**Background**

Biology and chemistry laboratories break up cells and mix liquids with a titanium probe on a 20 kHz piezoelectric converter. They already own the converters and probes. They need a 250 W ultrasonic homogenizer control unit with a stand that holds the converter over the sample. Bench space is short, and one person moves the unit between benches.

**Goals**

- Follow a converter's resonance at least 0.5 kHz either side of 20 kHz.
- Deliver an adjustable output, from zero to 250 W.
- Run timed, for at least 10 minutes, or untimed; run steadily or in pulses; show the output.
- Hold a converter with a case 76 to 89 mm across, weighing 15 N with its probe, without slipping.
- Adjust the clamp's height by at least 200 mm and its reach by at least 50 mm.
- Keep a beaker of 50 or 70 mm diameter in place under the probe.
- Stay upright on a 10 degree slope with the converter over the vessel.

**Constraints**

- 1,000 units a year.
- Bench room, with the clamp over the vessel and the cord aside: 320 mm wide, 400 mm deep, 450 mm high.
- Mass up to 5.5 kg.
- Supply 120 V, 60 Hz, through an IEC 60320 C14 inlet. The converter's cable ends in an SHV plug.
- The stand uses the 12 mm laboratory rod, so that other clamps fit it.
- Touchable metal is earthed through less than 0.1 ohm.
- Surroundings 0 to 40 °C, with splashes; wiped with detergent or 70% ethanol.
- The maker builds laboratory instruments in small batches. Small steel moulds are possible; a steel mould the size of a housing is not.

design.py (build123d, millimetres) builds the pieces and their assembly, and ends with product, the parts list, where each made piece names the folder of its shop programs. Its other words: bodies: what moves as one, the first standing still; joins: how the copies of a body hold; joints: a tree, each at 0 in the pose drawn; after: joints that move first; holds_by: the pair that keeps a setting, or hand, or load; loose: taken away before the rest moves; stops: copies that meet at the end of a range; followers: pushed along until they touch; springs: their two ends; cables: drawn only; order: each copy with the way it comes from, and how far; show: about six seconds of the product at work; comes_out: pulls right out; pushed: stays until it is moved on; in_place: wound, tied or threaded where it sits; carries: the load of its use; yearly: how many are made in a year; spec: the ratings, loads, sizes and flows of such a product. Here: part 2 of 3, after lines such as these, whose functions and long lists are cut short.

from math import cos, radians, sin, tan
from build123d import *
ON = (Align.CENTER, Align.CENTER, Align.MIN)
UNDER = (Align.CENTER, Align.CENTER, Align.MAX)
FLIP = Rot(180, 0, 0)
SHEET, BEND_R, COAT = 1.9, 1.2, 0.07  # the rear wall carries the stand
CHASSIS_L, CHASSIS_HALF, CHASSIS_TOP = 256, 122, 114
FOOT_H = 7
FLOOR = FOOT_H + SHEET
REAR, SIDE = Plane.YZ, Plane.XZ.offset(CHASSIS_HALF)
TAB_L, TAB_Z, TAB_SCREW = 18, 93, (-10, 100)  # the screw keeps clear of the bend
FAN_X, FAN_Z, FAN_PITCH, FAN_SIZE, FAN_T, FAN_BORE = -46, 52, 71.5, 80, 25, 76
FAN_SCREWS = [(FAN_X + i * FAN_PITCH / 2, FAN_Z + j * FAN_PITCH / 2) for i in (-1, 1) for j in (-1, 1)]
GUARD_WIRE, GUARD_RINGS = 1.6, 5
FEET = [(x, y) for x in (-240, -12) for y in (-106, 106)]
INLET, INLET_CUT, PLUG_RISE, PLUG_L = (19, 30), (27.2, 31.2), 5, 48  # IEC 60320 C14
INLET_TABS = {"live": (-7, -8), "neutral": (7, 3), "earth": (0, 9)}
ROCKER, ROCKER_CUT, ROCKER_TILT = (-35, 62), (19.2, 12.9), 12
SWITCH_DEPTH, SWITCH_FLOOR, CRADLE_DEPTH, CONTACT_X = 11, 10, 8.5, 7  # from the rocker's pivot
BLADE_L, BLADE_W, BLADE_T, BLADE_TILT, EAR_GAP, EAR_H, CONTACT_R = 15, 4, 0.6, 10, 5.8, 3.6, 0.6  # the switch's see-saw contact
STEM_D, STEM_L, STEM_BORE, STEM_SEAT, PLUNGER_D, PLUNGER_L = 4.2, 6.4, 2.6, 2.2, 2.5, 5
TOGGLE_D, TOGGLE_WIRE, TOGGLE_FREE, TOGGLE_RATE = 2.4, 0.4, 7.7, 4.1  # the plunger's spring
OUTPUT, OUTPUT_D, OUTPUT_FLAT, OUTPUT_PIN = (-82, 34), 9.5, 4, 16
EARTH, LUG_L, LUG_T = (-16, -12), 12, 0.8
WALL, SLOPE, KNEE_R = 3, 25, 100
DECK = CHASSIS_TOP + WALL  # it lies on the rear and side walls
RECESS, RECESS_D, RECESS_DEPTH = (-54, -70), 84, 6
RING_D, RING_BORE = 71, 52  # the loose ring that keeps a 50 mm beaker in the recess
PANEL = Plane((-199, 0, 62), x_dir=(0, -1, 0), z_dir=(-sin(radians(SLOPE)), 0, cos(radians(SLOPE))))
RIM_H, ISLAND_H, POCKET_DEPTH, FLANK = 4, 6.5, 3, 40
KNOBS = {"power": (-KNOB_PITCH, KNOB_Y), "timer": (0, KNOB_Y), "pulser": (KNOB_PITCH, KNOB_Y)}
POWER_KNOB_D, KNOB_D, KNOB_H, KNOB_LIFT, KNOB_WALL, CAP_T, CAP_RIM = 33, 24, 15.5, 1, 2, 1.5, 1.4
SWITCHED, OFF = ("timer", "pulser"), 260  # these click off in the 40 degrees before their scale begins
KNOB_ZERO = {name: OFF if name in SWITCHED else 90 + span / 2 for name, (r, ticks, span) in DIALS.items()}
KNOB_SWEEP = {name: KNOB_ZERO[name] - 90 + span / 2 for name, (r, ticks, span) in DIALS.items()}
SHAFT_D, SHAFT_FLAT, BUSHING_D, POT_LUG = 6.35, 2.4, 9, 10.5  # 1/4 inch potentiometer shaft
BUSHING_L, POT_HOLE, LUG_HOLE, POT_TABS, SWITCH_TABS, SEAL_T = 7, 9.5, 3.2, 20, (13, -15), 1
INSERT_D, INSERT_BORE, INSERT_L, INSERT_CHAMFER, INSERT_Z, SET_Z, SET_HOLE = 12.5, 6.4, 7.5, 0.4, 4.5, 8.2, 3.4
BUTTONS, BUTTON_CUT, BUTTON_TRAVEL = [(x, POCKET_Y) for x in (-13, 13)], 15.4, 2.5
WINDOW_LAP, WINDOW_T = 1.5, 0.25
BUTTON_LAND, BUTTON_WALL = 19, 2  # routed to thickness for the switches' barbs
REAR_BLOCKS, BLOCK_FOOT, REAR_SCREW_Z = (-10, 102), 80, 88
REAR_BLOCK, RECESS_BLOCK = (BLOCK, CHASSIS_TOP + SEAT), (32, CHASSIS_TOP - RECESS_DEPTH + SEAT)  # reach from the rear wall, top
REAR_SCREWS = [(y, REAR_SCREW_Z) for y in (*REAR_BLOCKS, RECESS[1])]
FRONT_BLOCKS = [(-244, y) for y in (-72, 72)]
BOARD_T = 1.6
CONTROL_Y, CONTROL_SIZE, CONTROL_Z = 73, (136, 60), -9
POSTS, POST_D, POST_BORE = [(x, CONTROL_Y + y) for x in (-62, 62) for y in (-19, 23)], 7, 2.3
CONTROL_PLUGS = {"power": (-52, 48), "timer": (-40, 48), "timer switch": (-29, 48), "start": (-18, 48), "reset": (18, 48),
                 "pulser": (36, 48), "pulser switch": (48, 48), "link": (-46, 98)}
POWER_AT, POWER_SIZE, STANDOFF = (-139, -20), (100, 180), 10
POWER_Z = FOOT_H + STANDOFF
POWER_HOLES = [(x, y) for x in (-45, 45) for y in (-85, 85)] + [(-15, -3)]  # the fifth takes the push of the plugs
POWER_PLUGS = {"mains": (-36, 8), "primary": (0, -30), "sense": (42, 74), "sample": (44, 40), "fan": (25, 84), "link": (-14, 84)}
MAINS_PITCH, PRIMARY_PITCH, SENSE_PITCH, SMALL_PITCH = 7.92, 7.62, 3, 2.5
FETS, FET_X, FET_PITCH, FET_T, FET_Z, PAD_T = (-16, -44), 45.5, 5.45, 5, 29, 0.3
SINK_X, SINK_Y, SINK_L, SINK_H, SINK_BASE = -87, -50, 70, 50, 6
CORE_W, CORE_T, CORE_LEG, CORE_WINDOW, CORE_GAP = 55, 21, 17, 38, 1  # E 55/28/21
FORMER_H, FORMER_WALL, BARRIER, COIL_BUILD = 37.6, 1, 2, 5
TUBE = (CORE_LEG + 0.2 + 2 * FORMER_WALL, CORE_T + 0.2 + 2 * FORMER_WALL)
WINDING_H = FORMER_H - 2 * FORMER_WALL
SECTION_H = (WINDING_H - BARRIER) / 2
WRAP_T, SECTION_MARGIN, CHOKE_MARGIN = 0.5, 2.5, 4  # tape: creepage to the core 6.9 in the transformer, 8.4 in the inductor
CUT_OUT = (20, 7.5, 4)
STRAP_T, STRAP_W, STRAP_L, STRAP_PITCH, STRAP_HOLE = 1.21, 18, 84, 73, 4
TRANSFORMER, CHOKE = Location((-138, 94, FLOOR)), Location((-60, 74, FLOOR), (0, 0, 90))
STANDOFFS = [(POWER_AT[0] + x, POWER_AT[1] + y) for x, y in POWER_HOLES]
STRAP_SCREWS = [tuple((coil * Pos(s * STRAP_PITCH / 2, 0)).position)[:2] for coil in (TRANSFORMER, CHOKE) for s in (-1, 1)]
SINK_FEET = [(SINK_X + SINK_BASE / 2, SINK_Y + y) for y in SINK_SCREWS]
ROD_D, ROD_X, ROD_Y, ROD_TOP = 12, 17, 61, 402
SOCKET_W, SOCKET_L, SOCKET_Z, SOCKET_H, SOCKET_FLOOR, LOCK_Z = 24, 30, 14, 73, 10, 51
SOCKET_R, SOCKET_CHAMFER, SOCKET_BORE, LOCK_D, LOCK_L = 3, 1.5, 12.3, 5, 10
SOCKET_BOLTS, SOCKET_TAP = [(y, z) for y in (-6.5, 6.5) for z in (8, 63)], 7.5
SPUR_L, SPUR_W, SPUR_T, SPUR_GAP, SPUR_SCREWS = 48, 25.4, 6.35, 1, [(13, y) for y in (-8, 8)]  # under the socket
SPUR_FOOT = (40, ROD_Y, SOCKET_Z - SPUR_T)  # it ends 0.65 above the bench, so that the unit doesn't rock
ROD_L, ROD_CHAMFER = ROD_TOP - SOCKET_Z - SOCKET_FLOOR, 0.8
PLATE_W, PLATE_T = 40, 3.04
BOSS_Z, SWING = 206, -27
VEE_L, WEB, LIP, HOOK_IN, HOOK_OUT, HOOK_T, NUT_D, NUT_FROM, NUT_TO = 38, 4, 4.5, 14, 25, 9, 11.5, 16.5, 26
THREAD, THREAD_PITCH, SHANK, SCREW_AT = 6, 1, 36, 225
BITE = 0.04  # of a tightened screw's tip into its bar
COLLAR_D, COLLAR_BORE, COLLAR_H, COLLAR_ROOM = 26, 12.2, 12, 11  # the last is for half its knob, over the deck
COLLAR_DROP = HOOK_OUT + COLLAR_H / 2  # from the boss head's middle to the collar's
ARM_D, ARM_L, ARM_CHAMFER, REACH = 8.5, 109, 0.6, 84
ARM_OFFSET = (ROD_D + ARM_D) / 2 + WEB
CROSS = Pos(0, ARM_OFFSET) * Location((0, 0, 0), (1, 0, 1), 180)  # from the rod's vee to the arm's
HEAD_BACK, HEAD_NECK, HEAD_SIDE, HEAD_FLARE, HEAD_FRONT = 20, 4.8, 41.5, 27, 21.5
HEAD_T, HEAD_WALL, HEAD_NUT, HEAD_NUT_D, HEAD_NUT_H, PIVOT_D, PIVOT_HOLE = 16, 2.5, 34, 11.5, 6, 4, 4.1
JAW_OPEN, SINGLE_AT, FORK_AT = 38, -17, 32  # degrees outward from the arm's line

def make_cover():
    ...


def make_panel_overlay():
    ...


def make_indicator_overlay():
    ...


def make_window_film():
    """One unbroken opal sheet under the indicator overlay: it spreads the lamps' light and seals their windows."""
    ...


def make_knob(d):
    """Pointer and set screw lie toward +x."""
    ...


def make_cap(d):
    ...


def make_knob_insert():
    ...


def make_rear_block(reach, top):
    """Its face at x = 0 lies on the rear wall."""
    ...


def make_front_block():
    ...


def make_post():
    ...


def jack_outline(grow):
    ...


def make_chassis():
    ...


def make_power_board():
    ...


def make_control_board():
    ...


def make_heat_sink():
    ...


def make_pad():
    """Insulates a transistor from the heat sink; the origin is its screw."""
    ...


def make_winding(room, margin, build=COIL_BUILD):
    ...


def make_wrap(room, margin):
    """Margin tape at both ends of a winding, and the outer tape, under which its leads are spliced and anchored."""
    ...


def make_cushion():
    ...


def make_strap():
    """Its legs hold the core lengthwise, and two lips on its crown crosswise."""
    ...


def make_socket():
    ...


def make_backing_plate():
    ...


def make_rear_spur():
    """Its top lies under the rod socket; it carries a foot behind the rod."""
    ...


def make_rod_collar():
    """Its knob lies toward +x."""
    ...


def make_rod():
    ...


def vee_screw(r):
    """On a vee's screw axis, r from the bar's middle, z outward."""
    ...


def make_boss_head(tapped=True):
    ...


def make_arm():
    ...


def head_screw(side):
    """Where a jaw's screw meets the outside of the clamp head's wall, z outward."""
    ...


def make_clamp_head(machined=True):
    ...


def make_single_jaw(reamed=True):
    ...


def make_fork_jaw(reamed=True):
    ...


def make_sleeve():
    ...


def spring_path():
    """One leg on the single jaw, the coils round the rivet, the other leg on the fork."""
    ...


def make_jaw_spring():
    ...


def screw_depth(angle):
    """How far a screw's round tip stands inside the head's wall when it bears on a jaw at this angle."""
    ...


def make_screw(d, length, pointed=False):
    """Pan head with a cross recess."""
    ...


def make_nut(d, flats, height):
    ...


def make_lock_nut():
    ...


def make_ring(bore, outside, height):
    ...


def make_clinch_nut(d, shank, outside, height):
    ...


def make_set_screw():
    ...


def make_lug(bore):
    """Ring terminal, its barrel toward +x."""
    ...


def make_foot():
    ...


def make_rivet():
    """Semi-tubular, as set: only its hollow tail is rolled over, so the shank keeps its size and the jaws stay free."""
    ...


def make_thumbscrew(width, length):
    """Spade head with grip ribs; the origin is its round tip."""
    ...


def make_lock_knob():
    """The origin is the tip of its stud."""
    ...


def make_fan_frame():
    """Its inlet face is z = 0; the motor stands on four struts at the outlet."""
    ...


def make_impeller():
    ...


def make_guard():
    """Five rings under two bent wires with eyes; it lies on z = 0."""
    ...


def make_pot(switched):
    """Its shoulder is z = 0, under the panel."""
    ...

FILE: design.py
def make_pot_shaft():
    top = WALL + KNOB_LIFT + INSERT_Z + INSERT_L - 0.5
    with BuildPart() as shaft:
        with Locations((0, 0, -8)):
            Cylinder(SHAFT_D / 2, top + 8, align=ON)
        with Locations((SHAFT_FLAT, 0, top)):
            Box(2, SHAFT_D, 8, align=(Align.MIN, Align.CENTER, Align.MAX), mode=Mode.SUBTRACT)
    return shaft.part


def snap_body(cut, depth, panel, corner):
    """What a snap-in part has behind its bezel: a body 0.2 under its cut-out, and two barbs."""
    half = cut[0] / 2 - 0.1
    with BuildPart() as body:
        with BuildSketch():
            RectangleRounded(cut[0] - 0.2, cut[1] - 0.2, corner)
        extrude(amount=-depth)
        with BuildSketch(Plane.XZ):
            Polygon((-half - 0.6, -panel), (-half, -panel - 5), (half, -panel - 5), (half + 0.6, -panel), align=None)
        extrude(amount=3, both=True)
    return body.part


def make_button_body():
    with BuildPart() as body:
        add(snap_body((BUTTON_CUT, BUTTON_CUT), 14, BUTTON_WALL, 1.6))
        Box(17, 17, 2, align=ON)
        Box(12.8, 12.8, 2, align=ON, mode=Mode.SUBTRACT)
        Box(13.6, 13.6, 1 + BUTTON_TRAVEL, align=UNDER, mode=Mode.SUBTRACT)
        with Locations((-4, 0, -14), (4, 0, -14)):
            Box(0.5, 2.8, 5, align=UNDER)
    return body.part


def make_button():
    with BuildPart() as button:
        Box(12.6, 12.6, 2 + BUTTON_TRAVEL, align=ON)
        fillet(button.edges().group_by(Axis.Z)[-1], 0.6)
        Box(13.4, 13.4, 1, align=UNDER)
    return button.part


def plunger_reach(lean):
    """From the rocker's pivot to the plunger's tip, when it leans so far toward the low end of the blade."""
    r = PLUNGER_D / 2
    return (CRADLE_DEPTH * cos(radians(BLADE_TILT)) - BLADE_T - r) / cos(radians(lean + BLADE_TILT)) + r


PLUNGER_TOP = PLUNGER_L - plunger_reach(ROCKER_TILT)


def make_switch_body():
    """With its terminals: the middle one ends in the blade's cradle, the one at -x in the fixed contact. The rest at +x is insulating."""
    with BuildPart() as body:
        add(snap_body(ROCKER_CUT, SWITCH_DEPTH, SHEET + 2 * COAT, 0.5))
        Box(21, 15, 2, align=ON)
        with Locations((0, 0, 2)):
            Box(16.4, 10, 2 + cos(radians(ROCKER_TILT)) + 7.3 * sin(radians(ROCKER_TILT)), align=UNDER, mode=Mode.SUBTRACT)
        Cylinder(0.85, 12, rotation=(90, 0, 0), mode=Mode.SUBTRACT)
        Box(BLADE_L + 0.4, BLADE_W + 0.6, SWITCH_FLOOR, align=UNDER, mode=Mode.SUBTRACT)
        with BuildSketch(Plane.XZ):
            Polygon((-0.8, -SWITCH_FLOOR), (0.8, -SWITCH_FLOOR), (0, -CRADLE_DEPTH), align=None)
            with Locations(*[Pos(0, -CRADLE_DEPTH) * Rot(0, 0, -s * BLADE_TILT) * Pos(s * CONTACT_X, -CONTACT_R) for s in (-1, 1)]):
                Circle(CONTACT_R)
        extrude(amount=BLADE_W / 2, both=True)
        with Locations((0, 0, -SWITCH_DEPTH), (-CONTACT_X, 0, -SWITCH_DEPTH)):
            Box(0.8, 4.8, 6, align=UNDER)
    return body.part


def make_rocker():
    with BuildPart() as rocker:
        with BuildSketch(Plane.XZ):
            Polygon((-7.3, -1), (7.3, -1), (7.3, 4.5), (0, 3.2), (-7.3, 4.5), align=None)
        extrude(amount=4.8, both=True)
        Cylinder(0.8, 11.8, rotation=(90, 0, 0))
        Cylinder(STEM_D / 2, STEM_L, align=UNDER)
        with Locations((0, 0, STEM_SEAT)):
            Cylinder(STEM_BORE / 2, STEM_SEAT + STEM_L, align=UNDER, mode=Mode.SUBTRACT)
    return rocker.part


def make_plunger():
    """Its spring bears on z = 0; its round tip slides on the greased blade."""
    with BuildPart() as plunger:
        Cylinder(PLUNGER_D / 2, PLUNGER_L - PLUNGER_D / 2, align=UNDER)
        with Locations((0, 0, PLUNGER_D / 2 - PLUNGER_L)):
            Sphere(PLUNGER_D / 2)
    return plunger.part


def make_contact_blade():
    """It rocks on the cradle, at the origin, and snaps over as the plunger passes; if it sticks, the rocker's stem drives it by its ears."""
    with BuildPart() as blade:
        Box(BLADE_L, BLADE_W, BLADE_T, align=ON)
        with GridLocations(EAR_GAP + BLADE_T, 0, 2, 1):
            Box(BLADE_T, BLADE_W / 2, EAR_H, align=ON)
    return blade.part


def coupler_outline(grow):
    """IEC 60320 C13 and C14."""
    with BuildSketch() as outline:
        Rectangle(23 + 2 * grow, 15.5 + 2 * grow)
        chamfer(outline.vertices().group_by(Axis.Y)[-1], 4.5)
        with Locations((-7, -2), (7, -2), (0, 2)):
            Rectangle(2.2 - grow / 2, 4.2 - grow / 2, mode=Mode.SUBTRACT)
    return outline.sketch


def make_inlet():
    with BuildPart() as inlet:
        add(snap_body(INLET_CUT, 20, SHEET + 2 * COAT, 0.5))
        Box(30, 34, 3, align=ON)
        with BuildSketch(Plane.XY.offset(3)):
            with Locations((0, PLUG_RISE)):
                add(coupler_outline(0.4))
        extrude(amount=-17, mode=Mode.SUBTRACT)
        with Locations((-7, PLUG_RISE - 2, -1), (7, PLUG_RISE - 2, -1), (0, PLUG_RISE + 2, 2)):  # the pins' tips: earth leads by 3
            Box(3, 5, 5, align=ON, mode=Mode.SUBTRACT)
        with Locations((0, -10, 3)):  # fuse drawer
            Box(22, 8, 0.6, align=ON)
        with Locations(*[(*tab, -20) for tab in INLET_TABS.values()]):
            Box(0.8, 4.8, 8, align=UNDER)
    return inlet.part


def make_cord_plug():
    with BuildPart() as plug:
        with BuildSketch(Plane.XY.offset(4)):
            add(coupler_outline(0))
        extrude(amount=-18)
        with BuildSketch(Plane.XY.offset(4)):
            RectangleRounded(27, 19, 4)
        extrude(amount=22, taper=5)
        with Locations((0, 0, 26)):
            Cone(6, 4.5, PLUG_L - 26, align=ON)
        for rib in range(5):
            with Locations((0, 0, 29 + 4 * rib)):
                Cylinder(7.2 - 0.35 * rib, 2.4)
    return plug.part


def make_wall_plug():
    """NEMA 5-15P; the cord enters at the origin."""
    with BuildPart() as plug:
        Cone(4.5, 6, 14, align=ON)
        with BuildSketch(Plane.XY.offset(40)):
            RectangleRounded(25, 22, 6)
        extrude(amount=-26, taper=6)
        with Locations((-6.35, -4, 40), (6.35, -4, 40)):
            Box(1.5, 6.35, 16, align=ON)
        with Locations((0, 7.9, 40)):
            Cylinder(2.4, 20, align=ON)
    return plug.part


def make_output_socket():
    """SHV bulkhead jack: its pin ends 7 down a narrow insulator, out of a finger's reach."""
    with BuildPart() as jack:
        Cylinder(6.35, 2.5, align=ON)
        Cylinder(OUTPUT_D / 2, 16, align=ON)
        extrude(jack_outline(0), amount=-9)
        Cylinder(0.9, OUTPUT_PIN, align=UNDER)
        with Locations((0, 0, 12)):
            Cylinder(1, 11.2, rotation=(0, 90, 0))
        with BuildSketch(Plane.XY.offset(16)):
            Circle(2.4)
            Circle(0.7, mode=Mode.SUBTRACT)
        extrude(amount=-12, mode=Mode.SUBTRACT)
        with Locations((0, 0, 16)):
            CounterBoreHole(2.4, 4.15, 3, 7)
    return jack.part


def make_transistor():
    """TO-247 with formed leads; the origin is its screw, on its back."""
    drop, reach = FLOOR + FET_Z - POWER_Z + 1, SINK_X - PAD_T - POWER_AT[0] - FET_X
    with BuildPart() as fet:
        with Locations((0, 6.2)):
            Box(15.9, 21, FET_T, align=(Align.CENTER, Align.MAX, Align.MIN))
        Hole(3.6 / 2)
        for x in (-FET_PITCH, 0, FET_PITCH):
            with BuildSketch(Plane.YZ.offset(x)):
                Polygon((-14, 2.1), (-16.6, 2.1), (-17.6, reach - 0.3), (-drop, reach - 0.3), (-drop, reach + 0.3),
                        (-17.1, reach + 0.3), (-16.1, 2.7), (-14, 2.7), align=None)
            extrude(amount=0.6, both=True)
    return fet.part


def make_core(gap):
    """One E, standing on its back."""
    with BuildPart() as core:
        Box(CORE_W, CORE_T, CORE_W / 2, align=ON)
        with Locations((0, 0, CORE_W / 2)):
            Box(CORE_WINDOW, CORE_T, CORE_WINDOW / 2, align=UNDER, mode=Mode.SUBTRACT)
        Box(CORE_LEG, CORE_T, (CORE_W - gap) / 2, align=ON)
    return core.part


def make_former(barrier):
    with BuildPart() as former:
        with BuildSketch():
            RectangleRounded(*TUBE, 1)
        extrude(amount=FORMER_H)
        for z, t in [(0, FORMER_WALL), (FORMER_H - FORMER_WALL, FORMER_WALL)] + [((FORMER_H - BARRIER) / 2, BARRIER)] * barrier:
            with Locations((0, 0, z)):
                Box(CORE_WINDOW - 0.6, TUBE[1] + 2 * COIL_BUILD + 4, t, align=ON)
        Box(CORE_LEG + 0.2, CORE_T + 0.2, FORMER_H, align=ON, mode=Mode.SUBTRACT)
    return former.part


def make_cut_out():
    """Its flat back lies on z = 0; both leads leave toward +x."""
    with BuildPart() as case:
        Box(*CUT_OUT, align=ON)
        fillet(case.edges().filter_by(Axis.X), 1)
    return case.part


# ---------------------------------------------------------------- where things stand

DIAL = {name: PANEL.location * Pos(place) for name, place in KNOBS.items()}
KNOB = {name: dial * Pos(0, 0, KNOB_LIFT) * Rot(0, 0, KNOB_ZERO[name]) for name, dial in DIAL.items()}
BUTTON = [PANEL.location * Pos(*place, -POCKET_DEPTH) for place in BUTTONS]
FAN = SIDE.location * Pos(FAN_X, FAN_Z, -SHEET)
POWER, CONTROL = Pos(*POWER_AT, POWER_Z), PANEL.location * Pos(0, CONTROL_Y, CONTROL_Z)
FET = [Plane((SINK_X, POWER_AT[1] + y, FLOOR + FET_Z), (0, -1, 0), (-1, 0, 0)).location for y in FETS]
TAB = [Plane((TAB_SCREW[0], s * CHASSIS_HALF, TAB_SCREW[1]), (1, 0, 0), (0, s, 0)).location for s in (-1, 1)]
MAINS_IN, SWITCH, JACK = (REAR.location * Pos(place) for place in (INLET, ROCKER, OUTPUT))
ROCKER_OFF, CRADLE = SWITCH * Rot(0, -ROCKER_TILT, 0), SWITCH * Pos(0, 0, -CRADLE_DEPTH)
PLUNGER = ROCKER_OFF * Pos(0, 0, PLUNGER_TOP)
JACK_LUG, EARTH_LUG = JACK * Pos(0, 0, -SHEET) * FLIP, Pos(*EARTH, FLOOR) * Rot(0, 0, 135)
WALL_PLUG = Plane((110, -232, 11), (0, 1, 0), (1, 0, 0)).location
FORMER = Pos(0, 0, (CORE_W - CORE_WINDOW) / 2)
PRIMARY, INDUCTOR = (coil * FORMER * Pos(0, 0, FORMER_WALL) for coil in (TRANSFORMER, CHOKE))
SECONDARY = PRIMARY * Pos(0, 0, SECTION_H + BARRIER)
PROTECTOR = PRIMARY * Plane.XZ.location * Pos(0, SECTION_MARGIN + CUT_OUT[1] / 2, TUBE[1] / 2 + COIL_BUILD + WRAP_T)
LOCK = REAR.location * Pos(ROD_Y, LOCK_Z, ROD_X + ROD_D / 2 - BITE)
BOSS = Location((ROD_X, ROD_Y, BOSS_Z), (0, 0, SWING))
COLLAR = BOSS * Pos(0, 0, -COLLAR_DROP) * Rot(0, 0, 180)  # its knob points away from the clamp
COLLAR_LOCK = COLLAR * Plane.YZ.location * Pos(0, 0, ROD_D / 2 - BITE)
CLAMP = BOSS * Pos(REACH, ARM_OFFSET)
SINGLE, FORK = CLAMP * Rot(0, 0, SINGLE_AT), CLAMP * FLIP * Rot(0, 0, FORK_AT)
ROD_SCREW, ARM_SCREW = BOSS * vee_screw(ROD_D / 2 - BITE), BOSS * CROSS * vee_screw(ARM_D / 2 - BITE)
SINGLE_SCREW = CLAMP * head_screw(1) * Pos(0, 0, -screw_depth(SINGLE_AT)) * Rot(0, 0, 60)
FORK_SCREW = CLAMP * head_screw(-1) * Pos(0, 0, -screw_depth(FORK_AT))

if __name__ == "__main__":
    pot, shaft, insert, set_screw = make_pot(True), make_pot_shaft(), make_knob_insert(), make_set_screw()
    knob, cap, post, strap, cushion = make_knob(KNOB_D), make_cap(KNOB_D), make_post(), make_strap(), make_cushion()
    m3x6, m3x8, lock_nut, cover_screw = make_screw(3, 6), make_screw(3, 8), make_lock_nut(), make_screw(4.2, 13, True)
    halves = [Location(), Pos(0, 0, CORE_W) * FLIP]
    assembly = Compound(children=[
        Location() * make_chassis(),  # Chassis-1
        *[Pos(*p) * make_foot() for p in [(x, y, FOOT_H) for x, y in FEET] + [SPUR_FOOT]],  # Foot
        *[Pos(*p, FOOT_H) * make_ring(3, 4.2, STANDOFF) for p in STANDOFFS],  # Standoff
        *[Pos(*p, FOOT_H) * FLIP * make_clinch_nut(3, 4.2, 6.3, 1.5) for p in STRAP_SCREWS],  # Floor nut
        *[p * Pos(0, 0, -2 * SHEET) * FLIP * make_clinch_nut(4, 5.4, 7.9, 2) for p in TAB],  # Corner nut
        *[p * make_screw(4, 8) for p in TAB],  # Corner screw
        Pos(*EARTH, FOOT_H) * make_ring(0, 4, 12),  # Earth stud-1
        EARTH_LUG * make_lug(4.3),  # Earth lug-1
        EARTH_LUG * Pos(0, 0, LUG_T) * make_ring(4.3, 9, 0.8),  # Earth washer-1
        EARTH_LUG * Pos(0, 0, LUG_T + 0.8) * lock_nut,  # Earth nut-1
        MAINS_IN * make_inlet(),  # Mains inlet-1
        MAINS_IN * Pos(0, PLUG_RISE) * make_cord_plug(),  # Cord plug-1
        WALL_PLUG * make_wall_plug(),  # Wall plug-1
        SWITCH * make_switch_body(),  # Mains switch-1
        ROCKER_OFF * make_rocker(),  # Rocker-1
        PLUNGER * make_ring(TOGGLE_D - 2 * TOGGLE_WIRE, TOGGLE_D, STEM_SEAT - PLUNGER_TOP),  # Plunger spring-1
        PLUNGER * make_plunger(),  # Plunger-1
        CRADLE * Rot(0, BLADE_TILT, 0) * make_contact_blade(),  # Contact blade-1
        JACK * make_output_socket(),  # Output socket-1
        JACK_LUG * make_lug(OUTPUT_D + 0.2),  # Output lug-1
        JACK_LUG * Pos(0, 0, LUG_T) * make_nut(OUTPUT_D, 12.7, 2.4),  # Output nut-1
        FAN * make_fan_frame(),  # Fan-1
        FAN * make_impeller(),  # Impeller-1
        FAN * Pos(0, 0, SHEET) * make_guard(),  # Fan guard-1
        *[SIDE * Pos(*p, GUARD_WIRE) * make_screw(4, 35) for p in FAN_SCREWS],  # Fan screw
        *[SIDE * Pos(*p, -SHEET - FAN_T) * FLIP * lock_nut for p in FAN_SCREWS],  # Fan nut
        POWER * make_power_board(),  # Power board-1
        *[POWER * Pos(*p, BOARD_T) * m3x6 for p in POWER_HOLES],  # Board screw
        Pos(SINK_X, SINK_Y, FLOOR) * make_heat_sink(),  # Heat sink-1
        *[Pos(*p, FOOT_H) * FLIP * m3x8 for p in SINK_FEET],  # Sink screw
        *[p * make_pad() for p in FET],  # Thermal pad
        *[p * Pos(0, 0, PAD_T) * make_transistor() for p in FET],  # Transistor
        *[p * Pos(0, 0, PAD_T + FET_T) * make_screw(3, 10) for p in FET],  # Transistor screw
        *[p * Pos(0, 0, CORE_W) * cushion for p in (TRANSFORMER, CHOKE)],  # Core cushion
        *[TRANSFORMER * p * make_core(0) for p in halves],  # Transformer core
        TRANSFORMER * FORMER * make_former(True),  # Transformer former-1
        PRIMARY * make_winding(SECTION_H, SECTION_MARGIN),  # Primary winding-1
        SECONDARY * make_winding(SECTION_H, SECTION_MARGIN),  # Secondary winding-1
        *[p * make_wrap(SECTION_H, SECTION_MARGIN) for p in (PRIMARY, SECONDARY)],  # Transformer wrap
        PROTECTOR * make_cut_out(),  # Thermal cut-out-1
        *[CHOKE * p * make_core(CORE_GAP) for p in halves],  # Inductor core
        CHOKE * FORMER * make_former(False),  # Inductor former-1
        INDUCTOR * make_winding(WINDING_H, CHOKE_MARGIN),  # Inductor winding-1
        INDUCTOR * make_wrap(WINDING_H, CHOKE_MARGIN),  # Inductor wrap-1
        *[p * strap for p in (TRANSFORMER, CHOKE)],  # Core strap
        *[Pos(*p, FLOOR + STRAP_T) * m3x6 for p in STRAP_SCREWS],  # Strap screw
        Location() * make_cover(),  # Cover-1
        Pos(*RECESS, DECK - RECESS_DEPTH) * make_ring(RING_BORE, RING_D, RECESS_DEPTH),  # Recess ring-1
        *[Pos(-SHEET, y, BLOCK_FOOT) * make_rear_block(*REAR_BLOCK) for y in REAR_BLOCKS],  # Rear block
        Pos(-SHEET, RECESS[1], BLOCK_FOOT) * make_rear_block(*RECESS_BLOCK),  # Recess block-1
        *[Pos(*p, FLOOR) * make_front_block() for p in FRONT_BLOCKS],  # Front block
        *[REAR * Pos(p) * cover_screw for p in REAR_SCREWS],  # Rear screw
        *[Pos(*p, FOOT_H) * FLIP * cover_screw for p in FRONT_BLOCKS],  # Front screw
        PANEL * make_panel_overlay(),  # Panel overlay-1
        PANEL * Pos(0, 0, ISLAND_H) * make_window_film(),  # Window film-1
        PANEL * Pos(0, 0, ISLAND_H + WINDOW_T) * make_indicator_overlay(),  # Indicator overlay-1
        *[PANEL * Pos(*p, CONTROL_Z + BOARD_T) * post for p in POSTS],  # Board post
        CONTROL * make_control_board(),  # Control board-1
        *[PANEL * Pos(*p, CONTROL_Z) * FLIP * make_screw(2.9, 9.5, True) for p in POSTS],  # Post screw
        *[p * make_button_body() for p in BUTTON],  # Push switch
        *[p * make_button() for p in BUTTON],  # Button
        DIAL["power"] * Pos(0, 0, -WALL) * make_pot(False),  # Power potentiometer-1
        DIAL["timer"] * Pos(0, 0, -WALL) * pot,  # Timer potentiometer-1
        DIAL["pulser"] * Pos(0, 0, -WALL) * pot,  # Pulser potentiometer-1
        KNOB["power"] * Pos(0, 0, -WALL - KNOB_LIFT) * shaft,  # Power shaft-1
        KNOB["timer"] * Pos(0, 0, -WALL - KNOB_LIFT) * shaft,  # Timer shaft-1
        KNOB["pulser"] * Pos(0, 0, -WALL - KNOB_LIFT) * shaft,  # Pulser shaft-1
        *[p * make_ring(BUSHING_D, 16, SEAL_T) for p in DIAL.values()],  # Panel washer
        *[p * Pos(0, 0, SEAL_T) * make_nut(BUSHING_D, 11, 2.2) for p in DIAL.values()],  # Panel nut
        KNOB["power"] * make_knob(POWER_KNOB_D),  # Power knob-1
        KNOB["power"] * Pos(0, 0, KNOB_H - CAP_T) * make_cap(POWER_KNOB_D),  # Power cap-1
        *[KNOB[n] * knob for n in SWITCHED],  # Small knob
        *[KNOB[n] * Pos(0, 0, KNOB_H - CAP_T) * cap for n in SWITCHED],  # Small cap
        *[p * Pos(0, 0, INSERT_Z) * insert for p in KNOB.values()],  # Knob insert
        *[p * Pos(SHAFT_FLAT + 4, 0, SET_Z) * Rot(0, 90, 0) * set_screw for p in KNOB.values()],  # Set screw
        Pos(0, ROD_Y, SOCKET_Z) * make_socket(),  # Rod socket-1
        Pos(0, ROD_Y, SOCKET_Z) * make_rear_spur(),  # Rear spur-1
        *[Pos(x, ROD_Y + y, SOCKET_Z - SPUR_T) * FLIP * make_screw(4, 12) for x, y in SPUR_SCREWS],  # Spur screw
        REAR * Pos(ROD_Y, SOCKET_Z, -SHEET - PLATE_T) * make_backing_plate(),  # Backing plate-1
        *[REAR * Pos(ROD_Y + y, SOCKET_Z + z, -SHEET - PLATE_T) * FLIP * make_screw(4, 10) for y, z in SOCKET_BOLTS],  # Socket screw
        *[p * make_lock_knob() for p in (LOCK, COLLAR_LOCK)],  # Lock knob
        Pos(ROD_X, ROD_Y, ROD_TOP - ROD_L) * make_rod(),  # Rod-1
        COLLAR * Pos((COLLAR_BORE - ROD_D) / 2, 0) * make_rod_collar(),  # Rod collar-1
        BOSS * make_boss_head(),  # Boss head-1
        *[p * make_thumbscrew(21, 13) for p in (ROD_SCREW, ARM_SCREW)],  # Boss thumbscrew
        CLAMP * Pos(-HEAD_BACK, 0) * Rot(0, 90, 0) * make_arm(),  # Clamp arm-1
        CLAMP * make_clamp_head(),  # Clamp head-1
        CLAMP * Pos(0, 0, HEAD_T / 2) * make_rivet(),  # Pivot rivet-1
        CLAMP * make_jaw_spring(),  # Jaw spring-1
        SINGLE * make_single_jaw(),  # Single jaw-1
        SINGLE * make_sleeve(),  # Jaw sleeve-1
        FORK * make_fork_jaw(),  # Fork jaw-1
        *[p * make_thumbscrew(15, 14) for p in (SINGLE_SCREW, FORK_SCREW)],  # Jaw thumbscrew
    ])


def at(place, *point):
    return [round(v, 3) for v in (place * Pos(*point)).position]


def way(place, *direction):
    return [round(v, 5) for v in (Rot(*place.orientation) * Pos(*direction)).position]


def copies(name, count):
    return [f"{name}-{i + 1}" for i in range(count)]


def put(names, come_from, travel=30):
    return {"put": names if isinstance(names, list) else [names], "from": list(come_from), "travel": travel}


def lead(colour, d, *points):
    """A wire through points of the frame."""
    spots = [Vector(*p) for p in points]
    ways = [(spots[min(i + 1, len(spots) - 1)] - spots[max(i - 1, 0)]).normalized() for i in range(len(spots))]
    return {"d": d, "finish": f"{colour} rubber", "through": [["frame", list(p), list(w)] for p, w in zip(spots, ways)]}


def power_pin(plug, shift, rise=0):
    return at(POWER * Pos(POWER_PLUGS[plug]), shift, 0, BOARD_T + rise)


def control_pin(plug, pin, drop=0):
    return at(PANEL.location * Pos(CONTROL_PLUGS[plug]), pin * SMALL_PITCH, 0, CONTROL_Z - drop)


def coil_end(winding, x, side, z, out=0):
    return at(winding, x, side * (TUBE[1] / 2 + COIL_BUILD + out), z)


def inlet_tab(name, out=0):
    return at(MAINS_IN, *INLET_TABS[name], -28 - out)


def screw_joint(name, on, place, depth, most, pitch=THREAD_PITCH, **more):
    """A screw whose tip stands depth inside its thread; it goes in as it is turned clockwise."""
    return {"name": name, "type": "screw", "on": on, "moves": name, "at": at(place, 0, 0, 0), "axis": way(place, 0, 0, -1),
            "pitch": pitch, "range": [-round(360 * (depth + 0.5) / pitch), round(most)], "comes_out": True, **more}


def act(name, joint, grip, place, by, *curve, source="worked"):
    """What a hand does: the joint's value against N, or N mm."""
    return {"act": name, "joint": joint, "from": curve[0][0], "to": curve[-1][0], "grip": grip, "at": place, "hold": "Chassis-1", "by": by,
            "curve": list(curve), "source": source}


def tighten(name, joint, screw, d, place, bar):
    """Half a free turn, then 0.2 d times the 420 N with which the tip is to press."""
    return act(name, joint, screw, place, [[screw, bar]], [-180, 5], [-15, 5], [0, round(0.2 * d * 420, -1)])


def jaw_feed(start, angle):
    """Degrees of its screw that take a jaw from start to angle."""
    return 360 * (screw_depth(angle) - screw_depth(start)) / THREAD_PITCH


UP, DOWN, BACK, FRONT, LEFT, RIGHT = (0, 0, 1), (0, 0, -1), (1, 0, 0), (-1, 0, 0), (0, 1, 0), (0, -1, 0)
OUT, IN = way(PANEL.location, 0, 0, 1), way(PANEL.location, 0, 0, -1)
KNOB_NAMES = {"power": ("Power knob-1", "Power cap-1"), "timer": ("Small knob-1", "Small cap-1"), "pulser": ("Small knob-2", "Small cap-2")}
WOUND = {"Transformer": ["Primary winding-1", "Secondary winding-1", *copies("Transformer wrap", 2)], "Inductor": ["Inductor winding-1", "Inductor wrap-1"]}
JAW_SHUT = -24  # with the other jaw wide
OVER_RECESS, LIFT, DRAW_IN, JAW_WIDE = -97, 90, -11, round(jaw_feed(SINGLE_AT, 15))
USUAL = "usual for the bought unit"
LUG_END, JACK_WIRE = LUG_L + 2.15, at(JACK_LUG, OUTPUT_D / 2 + LUG_L, 0, 1.5)
MADE = {
    "Cover": ("ABS V0", "#ece9dc plastic"), "Chassis": ("steel DC01", "black paint"),
    "Panel overlay": ("polyester film", "#b4b7ba plastic"), "Indicator overlay": ("polyester film", "#b4b7ba plastic"),
    "Window film": ("polyester film", "white clear plastic"), "Recess block": ("ABS V0", "#ece9dc plastic"),
    "Rear block": ("ABS V0", "#ece9dc plastic"), "Front block": ("ABS V0", "#ece9dc plastic"), "Board post": ("ABS V0", "#ece9dc plastic"),
    "Power knob": ("ABS", "black plastic"), "Small knob": ("ABS", "black plastic"), "Knob insert": ("brass C360", "brass"),
    "Power cap": ("ABS", "#c9c8c4 plastic"), "Small cap": ("ABS", "#c9c8c4 plastic"),
    "Power board": ("FR4", "green plastic"), "Control board": ("FR4", "green plastic"),
    "Heat sink": ("aluminium 6063-T6", "aluminium"), "Core strap": ("galvanised steel DX51D", "zinc steel"), "Core cushion": ("foam", "grey rubber"),
    "Primary winding": ("copper winding", "copper"), "Secondary winding": ("copper winding", "copper"), "Inductor winding": ("copper winding", "copper"),
    "Transformer wrap": ("insulation winding", "yellow plastic"), "Inductor wrap": ("insulation winding", "yellow plastic"),
    "Recess ring": ("silicone", "grey rubber"), "Rear spur": ("aluminium 6061-T6", "black paint"), "Rod collar": ("stainless steel 303", "stainless steel"),
    "Rod socket": ("aluminium 6061-T6", "black paint"), "Backing plate": ("mild steel S235", "zinc steel"), "Rod": ("stainless steel 303", "stainless steel"),
    "Boss head": ("stainless steel 17-4PH", "stainless steel"), "Clamp arm": ("stainless steel 303", "stainless steel"),
    "Clamp head": ("stainless steel 304", "stainless steel"), "Single jaw": ("stainless steel 17-4PH", "stainless steel"),
    "Fork jaw": ("stainless steel 17-4PH", "stainless steel"), "Jaw sleeve": ("PVC", "#17432f plastic"), "Jaw spring": ("stainless spring steel 301", "stainless steel"),
}
pieces = {name: {"folder": name.lower().replace(" ", "_"), "material": material, "finish": finish} for name, (material, finish) in MADE.items()}
for name in ("Jaw spring", "Transformer wrap", "Inductor wrap"):  # wire of 0.8, tape of 0.06
    pieces[name]["flexible"] = True


def thread(male, d, pitch, z0, z1):
    return {"threads": [{"male": male, "d": d, "pitch": pitch, "from": [0, 0, z0], "to": [0, 0, z1]}]}


def bought(name, material, finish, grams, **more):
    return {"bought": name, "material": material, "finish": finish, "grams": grams, **more}


FAN_UNIT = "axial fan 80 x 25, 12 V 2 W"
MAINS = f"snap-in rocker switch 250 V 10 A, inrush 100 A, 5 N, for panels of 1.5 to 2.5; plunger spring {TOGGLE_RATE} N/mm, free length {TOGGLE_FREE}"
PUSH = "square snap-in push switch, momentary, 3 N, 30 V 1 A, IP65 front, for panels of 1.5 to 2.5"
POTS = {n: f"potentiometer 24 mm {kind}, IP65 shaft" for n, kind in
        (("Power", "10k linear"), ("Timer", "1M linear with switch"), ("Pulser", "100k linear with switch"))}
pieces |= {
    "Foot": {"bought": "FOOT 16x7"}, "Standoff": {"bought": "STANDOFF M3x10"}, "Floor nut": {"bought": "CLINCH M3"}, "Corner nut": {"bought": "CLINCH M4"},
    "Corner screw": {"bought": "ISO7045 M4x8"}, "Earth stud": {"bought": "STUD M4x12"}, "Earth washer": {"bought": "ISO7089 M4"}, "Earth nut": {"bought": "ISO10511 M4"},
    "Fan screw": {"bought": "ISO7045 M4x35"}, "Fan nut": {"bought": "ISO10511 M4"}, "Board screw": {"bought": "ISO7045 M3x6"}, "Sink screw": {"bought": "ISO7045 M3x8"},
    "Transistor screw": {"bought": "ISO7045 M3x10"}, "Strap screw": {"bought": "ISO7045 M3x6"}, "Socket screw": {"bought": "ISO7045 M4x10"}, "Spur screw": {"bought": "ISO7045 M4x12"},
    "Rear screw": {"bought": "TAPPING 4.2x13", "finish": "blackened steel"}, "Front screw": {"bought": "TAPPING 4.2x13", "finish": "blackened steel"},
    "Post screw": {"bought": "TAPPING 2.9x9.5"}, "Set screw": {"bought": "ISO4026 M3x4"},
    "Pivot rivet": bought("semi-tubular rivet 4 x 18, round head", "stainless steel 304", "stainless steel", 2, set=True),
    "Earth lug": bought("ring terminal M4", "copper", "tin", 1), "Output lug": bought("solder lug 3/8 inch", "brass", "tin", 1),
    "Mains inlet": bought("IEC 60320 C14 snap-in inlet 10 A for panels of 1.5 to 2.5, with fuse 8 A slow", "PA6 V0", "black plastic", 20),
    "Cord plug": bought("IEC 60320 C13 connector of a moulded three-core cord set", "PVC", "black plastic", 30),
    "Wall plug": bought("NEMA 5-15P plug of a moulded three-core cord set", "PVC", "black plastic", 25),
    "Mains switch": bought(MAINS, "PA6 V0", "black plastic", 4), "Rocker": bought(MAINS, "PA6 V0", "black plastic", 1),
    "Plunger": bought(MAINS, "PA6 V0", "white plastic", 0.03), "Contact blade": bought(MAINS, "brass", "silver", 0.3),
    "Plunger spring": bought(MAINS, "spring steel", "steel", 0.06),
    "Output socket": bought("SHV bulkhead jack 3.5 kV, 3/8-32", "brass", "blackened steel", 12, **thread(True, OUTPUT_D, 0.794, 0, -9)),
    "Output nut": bought("panel nut 3/8-32", "brass", "nickel", 1.5, **thread(False, OUTPUT_D, 0.794, 0, 2.4)),
    "Fan": bought(FAN_UNIT, "PBT-GF30", "black plastic", 60), "Impeller": bought(FAN_UNIT, "PBT-GF30", "black plastic", 25),
    "Fan guard": bought("wire finger guard for 80 mm fans", "steel", "chrome", 14),
    "Transistor": bought("MOSFET TO-247 500 V 20 A, 3 W loss", "epoxy", "black plastic", 6),
    "Thermal pad": bought("insulating thermal pad TO-247, 4 kV", "silicone", "grey rubber", 0.3),
    "Transformer core": bought("ferrite core half E 55/28/21", "ferrite MnZn", "dark grey paint", 108),
    "Inductor core": bought("ferrite core half E 55/28/21, gapped 0.5", "ferrite MnZn", "dark grey paint", 107),
    "Transformer former": bought("coil former E 55/21, two sections", "PBT-GF30 V0", "black plastic", 12),
    "Inductor former": bought("coil former E 55/21, one section", "PBT-GF30 V0", "black plastic", 9),
    "Thermal cut-out": bought("bimetal thermal cut-out in an insulating case, opens at 100 C, 250 V 10 A", "PBT-GF30 V0", "white plastic", 3),
    "Push switch": bought(PUSH, "PA6", "black plastic", 4), "Button": bought(PUSH, "PA6", "black plastic", 1),
    **{f"{n} potentiometer": bought(kind, "steel", "zinc steel", 16, **thread(True, BUSHING_D, 0.75, 0, BUSHING_L)) for n, kind in POTS.items()},
    **{f"{n} shaft": bought(kind, "brass", "nickel", 6) for n, kind in POTS.items()},
    "Panel washer": bought("steel washer 9 x 16 with bonded rubber lip", "steel", "zinc steel", 1),
    "Panel nut": bought("panel nut M9 x 0.75", "brass", "nickel", 1, **thread(False, BUSHING_D, 0.75, 0, 2.2)),
    "Lock knob": bought("fluted knob 21 with steel stud M5 x 10", "steel", "black plastic", 7, **thread(True, LOCK_D, 0.8, 0, LOCK_L)),

    "Boss thumbscrew": bought("spade-head thumbscrew M6 x 36, blade 21", "steel", "zinc steel", 13, **thread(True, THREAD, THREAD_PITCH, 0, SHANK)),
    "Jaw thumbscrew": bought("spade-head thumbscrew M6 x 36, blade 15", "steel", "zinc steel", 12, **thread(True, THREAD, THREAD_PITCH, 0, SHANK)),
}

product = {
    "name": "Ultrasonic homogenizer control unit, 250 W, with stand",
    "yearly": 1000,
    "pieces": pieces,
    "bodies": {
        "frame": [], "fan": ["Impeller-1"], "switch": ["Rocker-1", "Plunger spring-1"], "start": ["Button-1"], "reset": ["Button-2"], "plug": ["Cord plug-1"],
        "plunger": ["Plunger-1"], "blade": ["Contact blade-1"],
        **{n: [*KNOB_NAMES[n], f"{n.title()} shaft-1", f"Knob insert-{i + 1}", f"Set screw-{i + 1}"] for i, n in enumerate(KNOBS)},
        "ring": ["Recess ring-1"], "collar": ["Rod collar-1"], "collar knob": ["Lock knob-2"],
        "lock": ["Lock knob-1"], "rod": ["Rod-1"], "boss": ["Boss head-1"], "rod screw": ["Boss thumbscrew-1"], "arm screw": ["Boss thumbscrew-2"],
        "arm": ["Clamp arm-1", "Clamp head-1", "Pivot rivet-1", "Jaw spring-1"], "single": ["Single jaw-1", "Jaw sleeve-1"], "fork": ["Fork jaw-1"],
        "single screw": ["Jaw thumbscrew-1"], "fork screw": ["Jaw thumbscrew-2"],
    },
    "joins": [
        # Standoffs, nuts and stud are self-clinching: pressed in until the sheet flows under their heads, which aren't drawn
        *[[c, "Chassis-1", "press"] for c in copies("Standoff", 5) + copies("Floor nut", 4) + copies("Corner nut", 2) + ["Earth stud-1"]],
        *[[c, "Chassis-1", "glue"] for c in copies("Foot", 4)], ["Foot-5", "Rear spur-1", "glue"],
        ["Mains inlet-1", "Chassis-1", "snap"], ["Mains switch-1", "Chassis-1", "snap"],
        *[[c, "Cover-1", "snap"] for c in copies("Push switch", 2)],
        *[[c, "Cover-1", "glue"] for c in copies("Rear block", 2) + copies("Front block", 2) + copies("Board post", 4)
          + ["Recess block-1", "Panel overlay-1", "Window film-1"]],
        ["Indicator overlay-1", "Window film-1", "glue"],
        *[[c, "Power board-1", "solder"] for c in copies("Transistor", 2)],
        *[[f"{n} core-1", other, "glue"] for n in WOUND for other in (f"{n} core-2", f"{n} former-1")],
        # Windings and tapes are wound on and varnished
        *[[c, f"{n} former-1", "glue"] for n, wound in WOUND.items() for c in wound], ["Thermal cut-out-1", "Transformer wrap-1", "glue"],
        # Each core is bedded on the floor in elastic adhesive
        *[[f"{n} core-1", "Chassis-1", "glue"] for n in WOUND], *[[f"Core cushion-{i}", f"{n} core-2", "glue"] for i, n in enumerate(WOUND, 1)],
        *[[f"Knob insert-{i + 1}", knob, "overmould"] for i, (knob, cap) in enumerate(KNOB_NAMES.values())],
        *[[cap, knob, "glue"] for knob, cap in KNOB_NAMES.values()],
        ["Clamp arm-1", "Clamp head-1", "press"], ["Pivot rivet-1", "Clamp head-1", "stake"], ["Jaw sleeve-1", "Single jaw-1", "overmould"],
    ],
    "joints": [
        {"name": "fan", "type": "hinge", "on": "frame", "moves": "fan", "at": at(FAN, 0, 0, 0), "axis": LEFT},
        {"name": "switch", "type": "hinge", "on": "frame", "moves": "switch", "at": at(SWITCH, 0, 0, 0), "axis": way(SWITCH, 0, 1, 0),
         "range": [0, 2 * ROCKER_TILT], "holds_by": ["Plunger-1", "Contact blade-1"]},
        {"name": "plunger", "type": "slide", "on": "switch", "moves": "plunger", "at": at(PLUNGER, 0, 0, 0), "axis": way(PLUNGER, 0, 0, 1),
         "range": [0, round(plunger_reach(ROCKER_TILT) - plunger_reach(-BLADE_TILT), 2)]},
        {"name": "blade", "type": "hinge", "on": "frame", "moves": "blade", "at": at(CRADLE, 0, 0, 0), "axis": way(CRADLE, 0, -1, 0), "range": [0, 2 * BLADE_TILT]},
        *[{"name": n, "type": "slide", "on": "frame", "moves": n, "at": at(p, 0, 0, 0), "axis": IN, "range": [0, BUTTON_TRAVEL]} for n, p in zip(("start", "reset"), BUTTON)],
        *[{"name": n, "type": "hinge", "on": "frame", "moves": n, "at": at(p, 0, 0, 0), "axis": IN, "range": [0, KNOB_SWEEP[n]],
           "holds_by": [f"{n.title()} shaft-1", f"{n.title()} potentiometer-1"]} for n, p in DIAL.items()],
        {"name": "plug", "type": "slide", "on": "frame", "moves": "plug", "at": at(MAINS_IN, 0, PLUG_RISE, 0), "axis": BACK, "range": [0, 20], "loose": True},
        {"name": "ring", "type": "slide", "on": "frame", "moves": "ring", "at": [*RECESS, DECK - RECESS_DEPTH], "axis": UP, "range": [0, 20], "loose": True},
        screw_joint("lock", "frame", LOCK, SOCKET_L - ROD_X - ROD_D / 2, 0, 0.8),
        {"name": "rod", "type": "slide", "on": "frame", "moves": "rod", "at": [ROD_X, ROD_Y, LOCK_Z], "axis": UP, "range": [0, SOCKET_H - SOCKET_FLOOR + 2],
         "after": {"lock": -180}, "comes_out": True, "holds_by": ["Lock knob-1", "Rod-1"]},
        screw_joint("rod screw", "boss", ROD_SCREW, NUT_TO - ROD_D / 2, 0),
        {"name": "boss", "type": "turn-slide", "on": "rod", "moves": "boss", "at": at(BOSS, 0, 0, 0), "axis": UP,
         "range": [DECK + COLLAR_DROP + COLLAR_ROOM - BOSS_Z, ROD_TOP + COLLAR_DROP + COLLAR_H / 2 + 1 - BOSS_Z],
         "after": {"rod screw": -180, "collar knob": -180}, "comes_out": True, "holds_by": ["Boss thumbscrew-1", "Rod-1"]},
        # The collar goes along with the boss head, under which it is set
        screw_joint("collar knob", "collar", COLLAR_LOCK, (COLLAR_D + COLLAR_BORE) / 2 - ROD_D, 0, 0.8),
        {"name": "collar", "type": "slide", "on": "boss", "moves": "collar", "at": at(COLLAR, 0, 0, 0), "axis": DOWN,
         "range": [0, BOSS_Z - COLLAR_DROP - COLLAR_ROOM - DECK], "after": {"collar knob": -180}, "holds_by": ["Lock knob-2", "Rod-1"]},
        screw_joint("arm screw", "boss", ARM_SCREW, NUT_TO - ARM_D / 2, 0),
        {"name": "arm", "type": "turn-slide", "on": "boss", "moves": "arm", "at": at(BOSS, 0, ARM_OFFSET, 0), "axis": way(BOSS, 1, 0, 0),
         "range": [HEAD_BACK + VEE_L / 2 - REACH, ARM_L + HEAD_BACK + VEE_L / 2 + 1 - REACH], "after": {"arm screw": -180}, "comes_out": True,
         "holds_by": ["Boss thumbscrew-2", "Clamp arm-1"]},
        screw_joint("single screw", "arm", SINGLE_SCREW, screw_depth(SINGLE_AT) + HEAD_NUT_H, jaw_feed(SINGLE_AT, JAW_SHUT)),
        screw_joint("fork screw", "arm", FORK_SCREW, screw_depth(FORK_AT) + HEAD_NUT_H, jaw_feed(FORK_AT, JAW_SHUT),
                    after={"single screw": round(jaw_feed(SINGLE_AT, FORK_AT))}),
        {"name": "single", "type": "hinge", "on": "arm", "moves": "single", "at": at(CLAMP, 0, 0, 0), "axis": UP, "range": [JAW_SHUT - SINGLE_AT, JAW_OPEN - SINGLE_AT]},
        {"name": "fork", "type": "hinge", "on": "arm", "moves": "fork", "at": at(CLAMP, 0, 0, 0), "axis": DOWN, "range": [JAW_SHUT - FORK_AT, JAW_OPEN - FORK_AT]},
    ],
    "stops": [{"joint": "rod", "at": 0, "between": ["Rod-1", "Rod socket-1"]},
              {"joint": "single", "at": JAW_OPEN - SINGLE_AT, "between": ["Single jaw-1", "Clamp head-1"]},
              {"joint": "fork", "at": JAW_OPEN - FORK_AT, "between": ["Fork jaw-1", "Clamp head-1"]}],
    "followers": [{"joint": "single", "between": ["Single jaw-1", "Jaw thumbscrew-1"], "toward": 1},
                  {"joint": "fork", "between": ["Fork jaw-1", "Jaw thumbscrew-2"], "toward": 1},
                  {"joint": "blade", "between": ["Contact blade-1", "Rocker-1"], "pushed": True},
                  {"joint": "plunger", "between": ["Plunger-1", "Contact blade-1"], "toward": -1}],
    "springs": [{"copy": "Jaw spring-1", "from": ["single", at(CLAMP, *(spring_path() @ 0))], "to": ["fork", at(CLAMP, *(spring_path() @ 1))]},
                {"copy": "Plunger spring-1", "from": ["switch", at(ROCKER_OFF, 0, 0, STEM_SEAT)], "to": ["plunger", at(PLUNGER, 0, 0, 0)]}],
    "cables": [
        {"d": 6, "finish": "black rubber", "through": [
            ["plug", at(MAINS_IN, 0, PLUG_RISE, PLUG_L), BACK], ["frame", [76, 13, 17], [0.5, -0.4, -0.8]], ["frame", [66, -10, 3], [-0.8, -0.6, 0]],
            ["frame", [28, -26, 3], [-1, -0.3, 0]], ["frame", [-120, -62, 3], [-1, -0.3, 0]], ["frame", [-189, -130, 3], RIGHT],
            ["frame", [-135, -183, 3], [1, -0.35, 0]], ["frame", [23, -217, 3], [1, -0.18, 0]], ["frame", at(WALL_PLUG, 0, 0, 0), BACK]]},
        # Wiring
        # Fuse to switch to thermal cut-out to board; neutral; earth to the chassis and to the output socket's shell
        lead("brown", 2.4, inlet_tab("live"), (-33, 8, 30), (-32, -24, 56), at(SWITCH, 0, 0, -17)),
        lead("brown", 2.4, at(SWITCH, -CONTACT_X, 0, -17), (-40, -30, 68), (-100, 0, 68), (-120, 50, 52), at(PROTECTOR, 18, 3, 3), at(PROTECTOR, CUT_OUT[0] / 2, 1.5, 2)),
        lead("brown", 2.4, at(PROTECTOR, CUT_OUT[0] / 2, -1.5, 2), at(PROTECTOR, 22, 2, 3), (-124, 46, 46), (-150, -16, 48),
             power_pin("mains", -MAINS_PITCH / 2, 22), power_pin("mains", -MAINS_PITCH / 2)),
        lead("blue", 2.4, inlet_tab("neutral"), inlet_tab("neutral", 14), (-54, 10, 58), (-100, -6, 60),
             power_pin("mains", MAINS_PITCH / 2, 22), power_pin("mains", MAINS_PITCH / 2)),
        lead("green", 2.4, inlet_tab("earth"), (-32, 12, 36), (-31, 3, 16), at(EARTH_LUG, LUG_END, 0, 1.5)),
        lead("green", 2.4, inlet_tab("earth"), (-34, 6, 42), (-24, -36, 34), JACK_WIRE),
        # Half bridge to primary; secondary through the inductor to the socket, and back through the sensing ring
        *[lead("yellow", 2, power_pin("primary", s * PRIMARY_PITCH / 2), power_pin("primary", s * PRIMARY_PITCH / 2, 24), (-138 + 3 * s, 20, 40),
               coil_end(PRIMARY, 3 * s, -1, 13, 10), coil_end(PRIMARY, 3 * s, -1, 13)) for s in (-1, 1)],
        lead("red", 2.4, coil_end(SECONDARY, 6, -1, 12), coil_end(SECONDARY, 10, -1, 12, 8), coil_end(INDUCTOR, 5, 1, 28, 10), coil_end(INDUCTOR, 5, 1, 28)),
        lead("red", 2.4, coil_end(INDUCTOR, -5, 1, 24), (-86, 62, 48), (-50, 10, 78), (-38, -50, 50), (-28, -78, 36), at(JACK, 0, 0, -OUTPUT_PIN)),
        lead("red", 2.4, coil_end(INDUCTOR, -5, 1, 21), (-85, 60, 40), power_pin("sample", 0, 20), power_pin("sample", 0)),
        lead("white", 2, coil_end(SECONDARY, -4, -1, 5), coil_end(SECONDARY, 0, -1, 5, 12), power_pin("sense", -SENSE_PITCH / 2, 22), power_pin("sense", -SENSE_PITCH / 2)),
        lead("black", 2, power_pin("sense", SENSE_PITCH / 2), power_pin("sense", SENSE_PITCH / 2, 40), (-40, 0, 72), (-18, -50, 40), JACK_WIRE),
        # Fan, link between the boards, potentiometers and buttons
        *[lead(colour, 1.4, at(FAN, -36, 14 + s, -FAN_T), (-92, -80, 70 + s), (-104, 30, 74 + s), power_pin("fan", s * SMALL_PITCH / 2, 25), power_pin("fan", s * SMALL_PITCH / 2))
          for colour, s in (("red", -1), ("black", 1))],
        lead("grey", 4, power_pin("link", 0), power_pin("link", 0, 18), (-134, 68, 66), (-104, 98, 88), (-54, 104, 98), (-44, 76, 98), (-80, 54, 80),
             control_pin("link", 0, 16), control_pin("link", 0)),  # its loop lets the cover be lifted
        *[lead("grey", 1.2, at(p, 6 * i, POT_TABS, -WALL - 4), at(p, 6 * i, POT_TABS + 8, -WALL - 10 - 2 * i), control_pin(n, i, 12 + 2 * i), control_pin(n, i))
          for n, p in DIAL.items() for i in (-1, 0, 1)],
        *[lead("white", 1.2, at(DIAL[n] * Pos(0, *SWITCH_TABS), 6 * i, 0, -WALL), at(DIAL[n] * Pos(0, *SWITCH_TABS), 6 * i, 12, -WALL - 2),
               control_pin(f"{n} switch", i, 15), control_pin(f"{n} switch", i)) for n in SWITCHED for i in (-0.5, 0.5)],
        *[lead("white", 1.2, at(p, 8 * i, 0, -19), at(p, 8 * i, 14, -21), at(p, 8 * i, 60, -24), control_pin(n, i, 20), control_pin(n, i))
          for n, p in zip(("start", "reset"), BUTTON) for i in (-0.5, 0.5)],
    ],
    "order": [
        {"put": ["Chassis-1"]},
        put(copies("Standoff", 5) + copies("Floor nut", 4) + copies("Foot", 4) + ["Earth stud-1"], DOWN),
        put("Corner nut-1", LEFT), put("Corner nut-2", RIGHT), put("Corner screw-1", RIGHT), put("Corner screw-2", LEFT),
        put(["Fan-1", "Impeller-1"], LEFT, 60), put("Fan guard-1", RIGHT), put(copies("Fan screw", 4), RIGHT, 40), put(copies("Fan nut", 4), LEFT, 40),
        put("Earth lug-1", UP), put("Earth washer-1", UP), put("Earth nut-1", UP),
        put(["Rod socket-1", "Output socket-1"], BACK), put(["Backing plate-1", "Output lug-1"], FRONT), put(copies("Socket screw", 4) + ["Output nut-1"], FRONT),
        put("Rear spur-1", DOWN), put(copies("Spur screw", 2), DOWN), put("Foot-5", DOWN),
        put(["Mains switch-1", "Rocker-1", "Plunger spring-1", "Plunger-1", "Contact blade-1"], BACK), put("Mains inlet-1", BACK, 40),
        # The transistors are screwed to the heat sink last, so that their leads take no strain
        put("Heat sink-1", UP, 110), put(copies("Sink screw", 2), DOWN), put(copies("Thermal pad", 2), FRONT),
        {"group": "power stage", "steps": [{"put": ["Power board-1"]}, put(copies("Transistor", 2), UP)]},
        put("@power stage", UP, 110), put(copies("Board screw", 5), UP), put(copies("Transistor screw", 2), FRONT),
        *[{"group": n.lower(), "steps": [{"put": [f"{n} former-1"]}, *[{"put": [c], "in_place": "wound"} for c in wound], put(f"{n} core-1", DOWN), put(f"{n} core-2", UP),
                                         *[put("Thermal cut-out-1", RIGHT)] * (n == "Transformer")]} for n, wound in WOUND.items()],
        put("@transformer", UP, 110), put("@inductor", UP, 110), put(copies("Core cushion", 2), UP), put(copies("Core strap", 2), UP, 70), put(copies("Strap screw", 4), UP),
        # Each knob is moulded round its insert, not put on
        *[{"group": f"{n} knob", "steps": [{"put": [f"Knob insert-{i + 1}"]}, put(knob, OUT), put(cap, OUT)]} for i, (n, (knob, cap)) in enumerate(KNOB_NAMES.items())],
        {"group": "cover", "steps": [
            {"put": ["Cover-1"]}, put(copies("Rear block", 2) + copies("Front block", 2) + ["Recess block-1"], DOWN), put(copies("Board post", 4), IN),
            put("Window film-1", OUT), put(["Panel overlay-1", "Indicator overlay-1"], OUT),
            *[put([f"Push switch-{i}", f"Button-{i}"], OUT) for i in (1, 2)],
            *[put([f"{n} potentiometer-1", f"{n} shaft-1"], IN) for n in POTS], put(copies("Panel washer", 3), OUT), put(copies("Panel nut", 3), OUT),
            put("Control board-1", IN), put(copies("Post screw", 4), IN)]},
        put("@cover", UP, 120), put(copies("Rear screw", 3), BACK), put(copies("Front screw", 2), DOWN),
        *[put(f"@{n} knob", OUT) for n in KNOBS], *[put(f"Set screw-{i}", way(p, 1, 0, 0), 16) for i, p in enumerate(KNOB.values(), 1)],
        put("Rod-1", UP, 80), put("Lock knob-1", BACK),
        put("Rod collar-1", UP, 240), put("Lock knob-2", way(COLLAR_LOCK, 0, 0, 1)),
        put("Boss head-1", UP, 230), put("Boss thumbscrew-1", way(ROD_SCREW, 0, 0, 1)),
        # The sleeve is moulded on, not slid on; the rivet goes in with one head and is then set
        {"group": "jaws", "steps": [{"put": ["Single jaw-1"]}, put("Jaw sleeve-1", way(SINGLE, 1, 0, 0), 45), put("Jaw spring-1", DOWN), put("Fork jaw-1", way(FORK, 0, 1, 0), 50)]},
        {"group": "clamp", "steps": [
            {"put": ["Clamp head-1"]}, put("Clamp arm-1", way(CLAMP, -1, 0, 0)), put("@jaws", way(CLAMP * Rot(0, 0, -20), 1, 0, 0), 40), put("Pivot rivet-1", UP),
            put("Jaw thumbscrew-1", way(SINGLE_SCREW, 0, 0, 1), 40), put("Jaw thumbscrew-2", way(FORK_SCREW, 0, 0, 1))]},
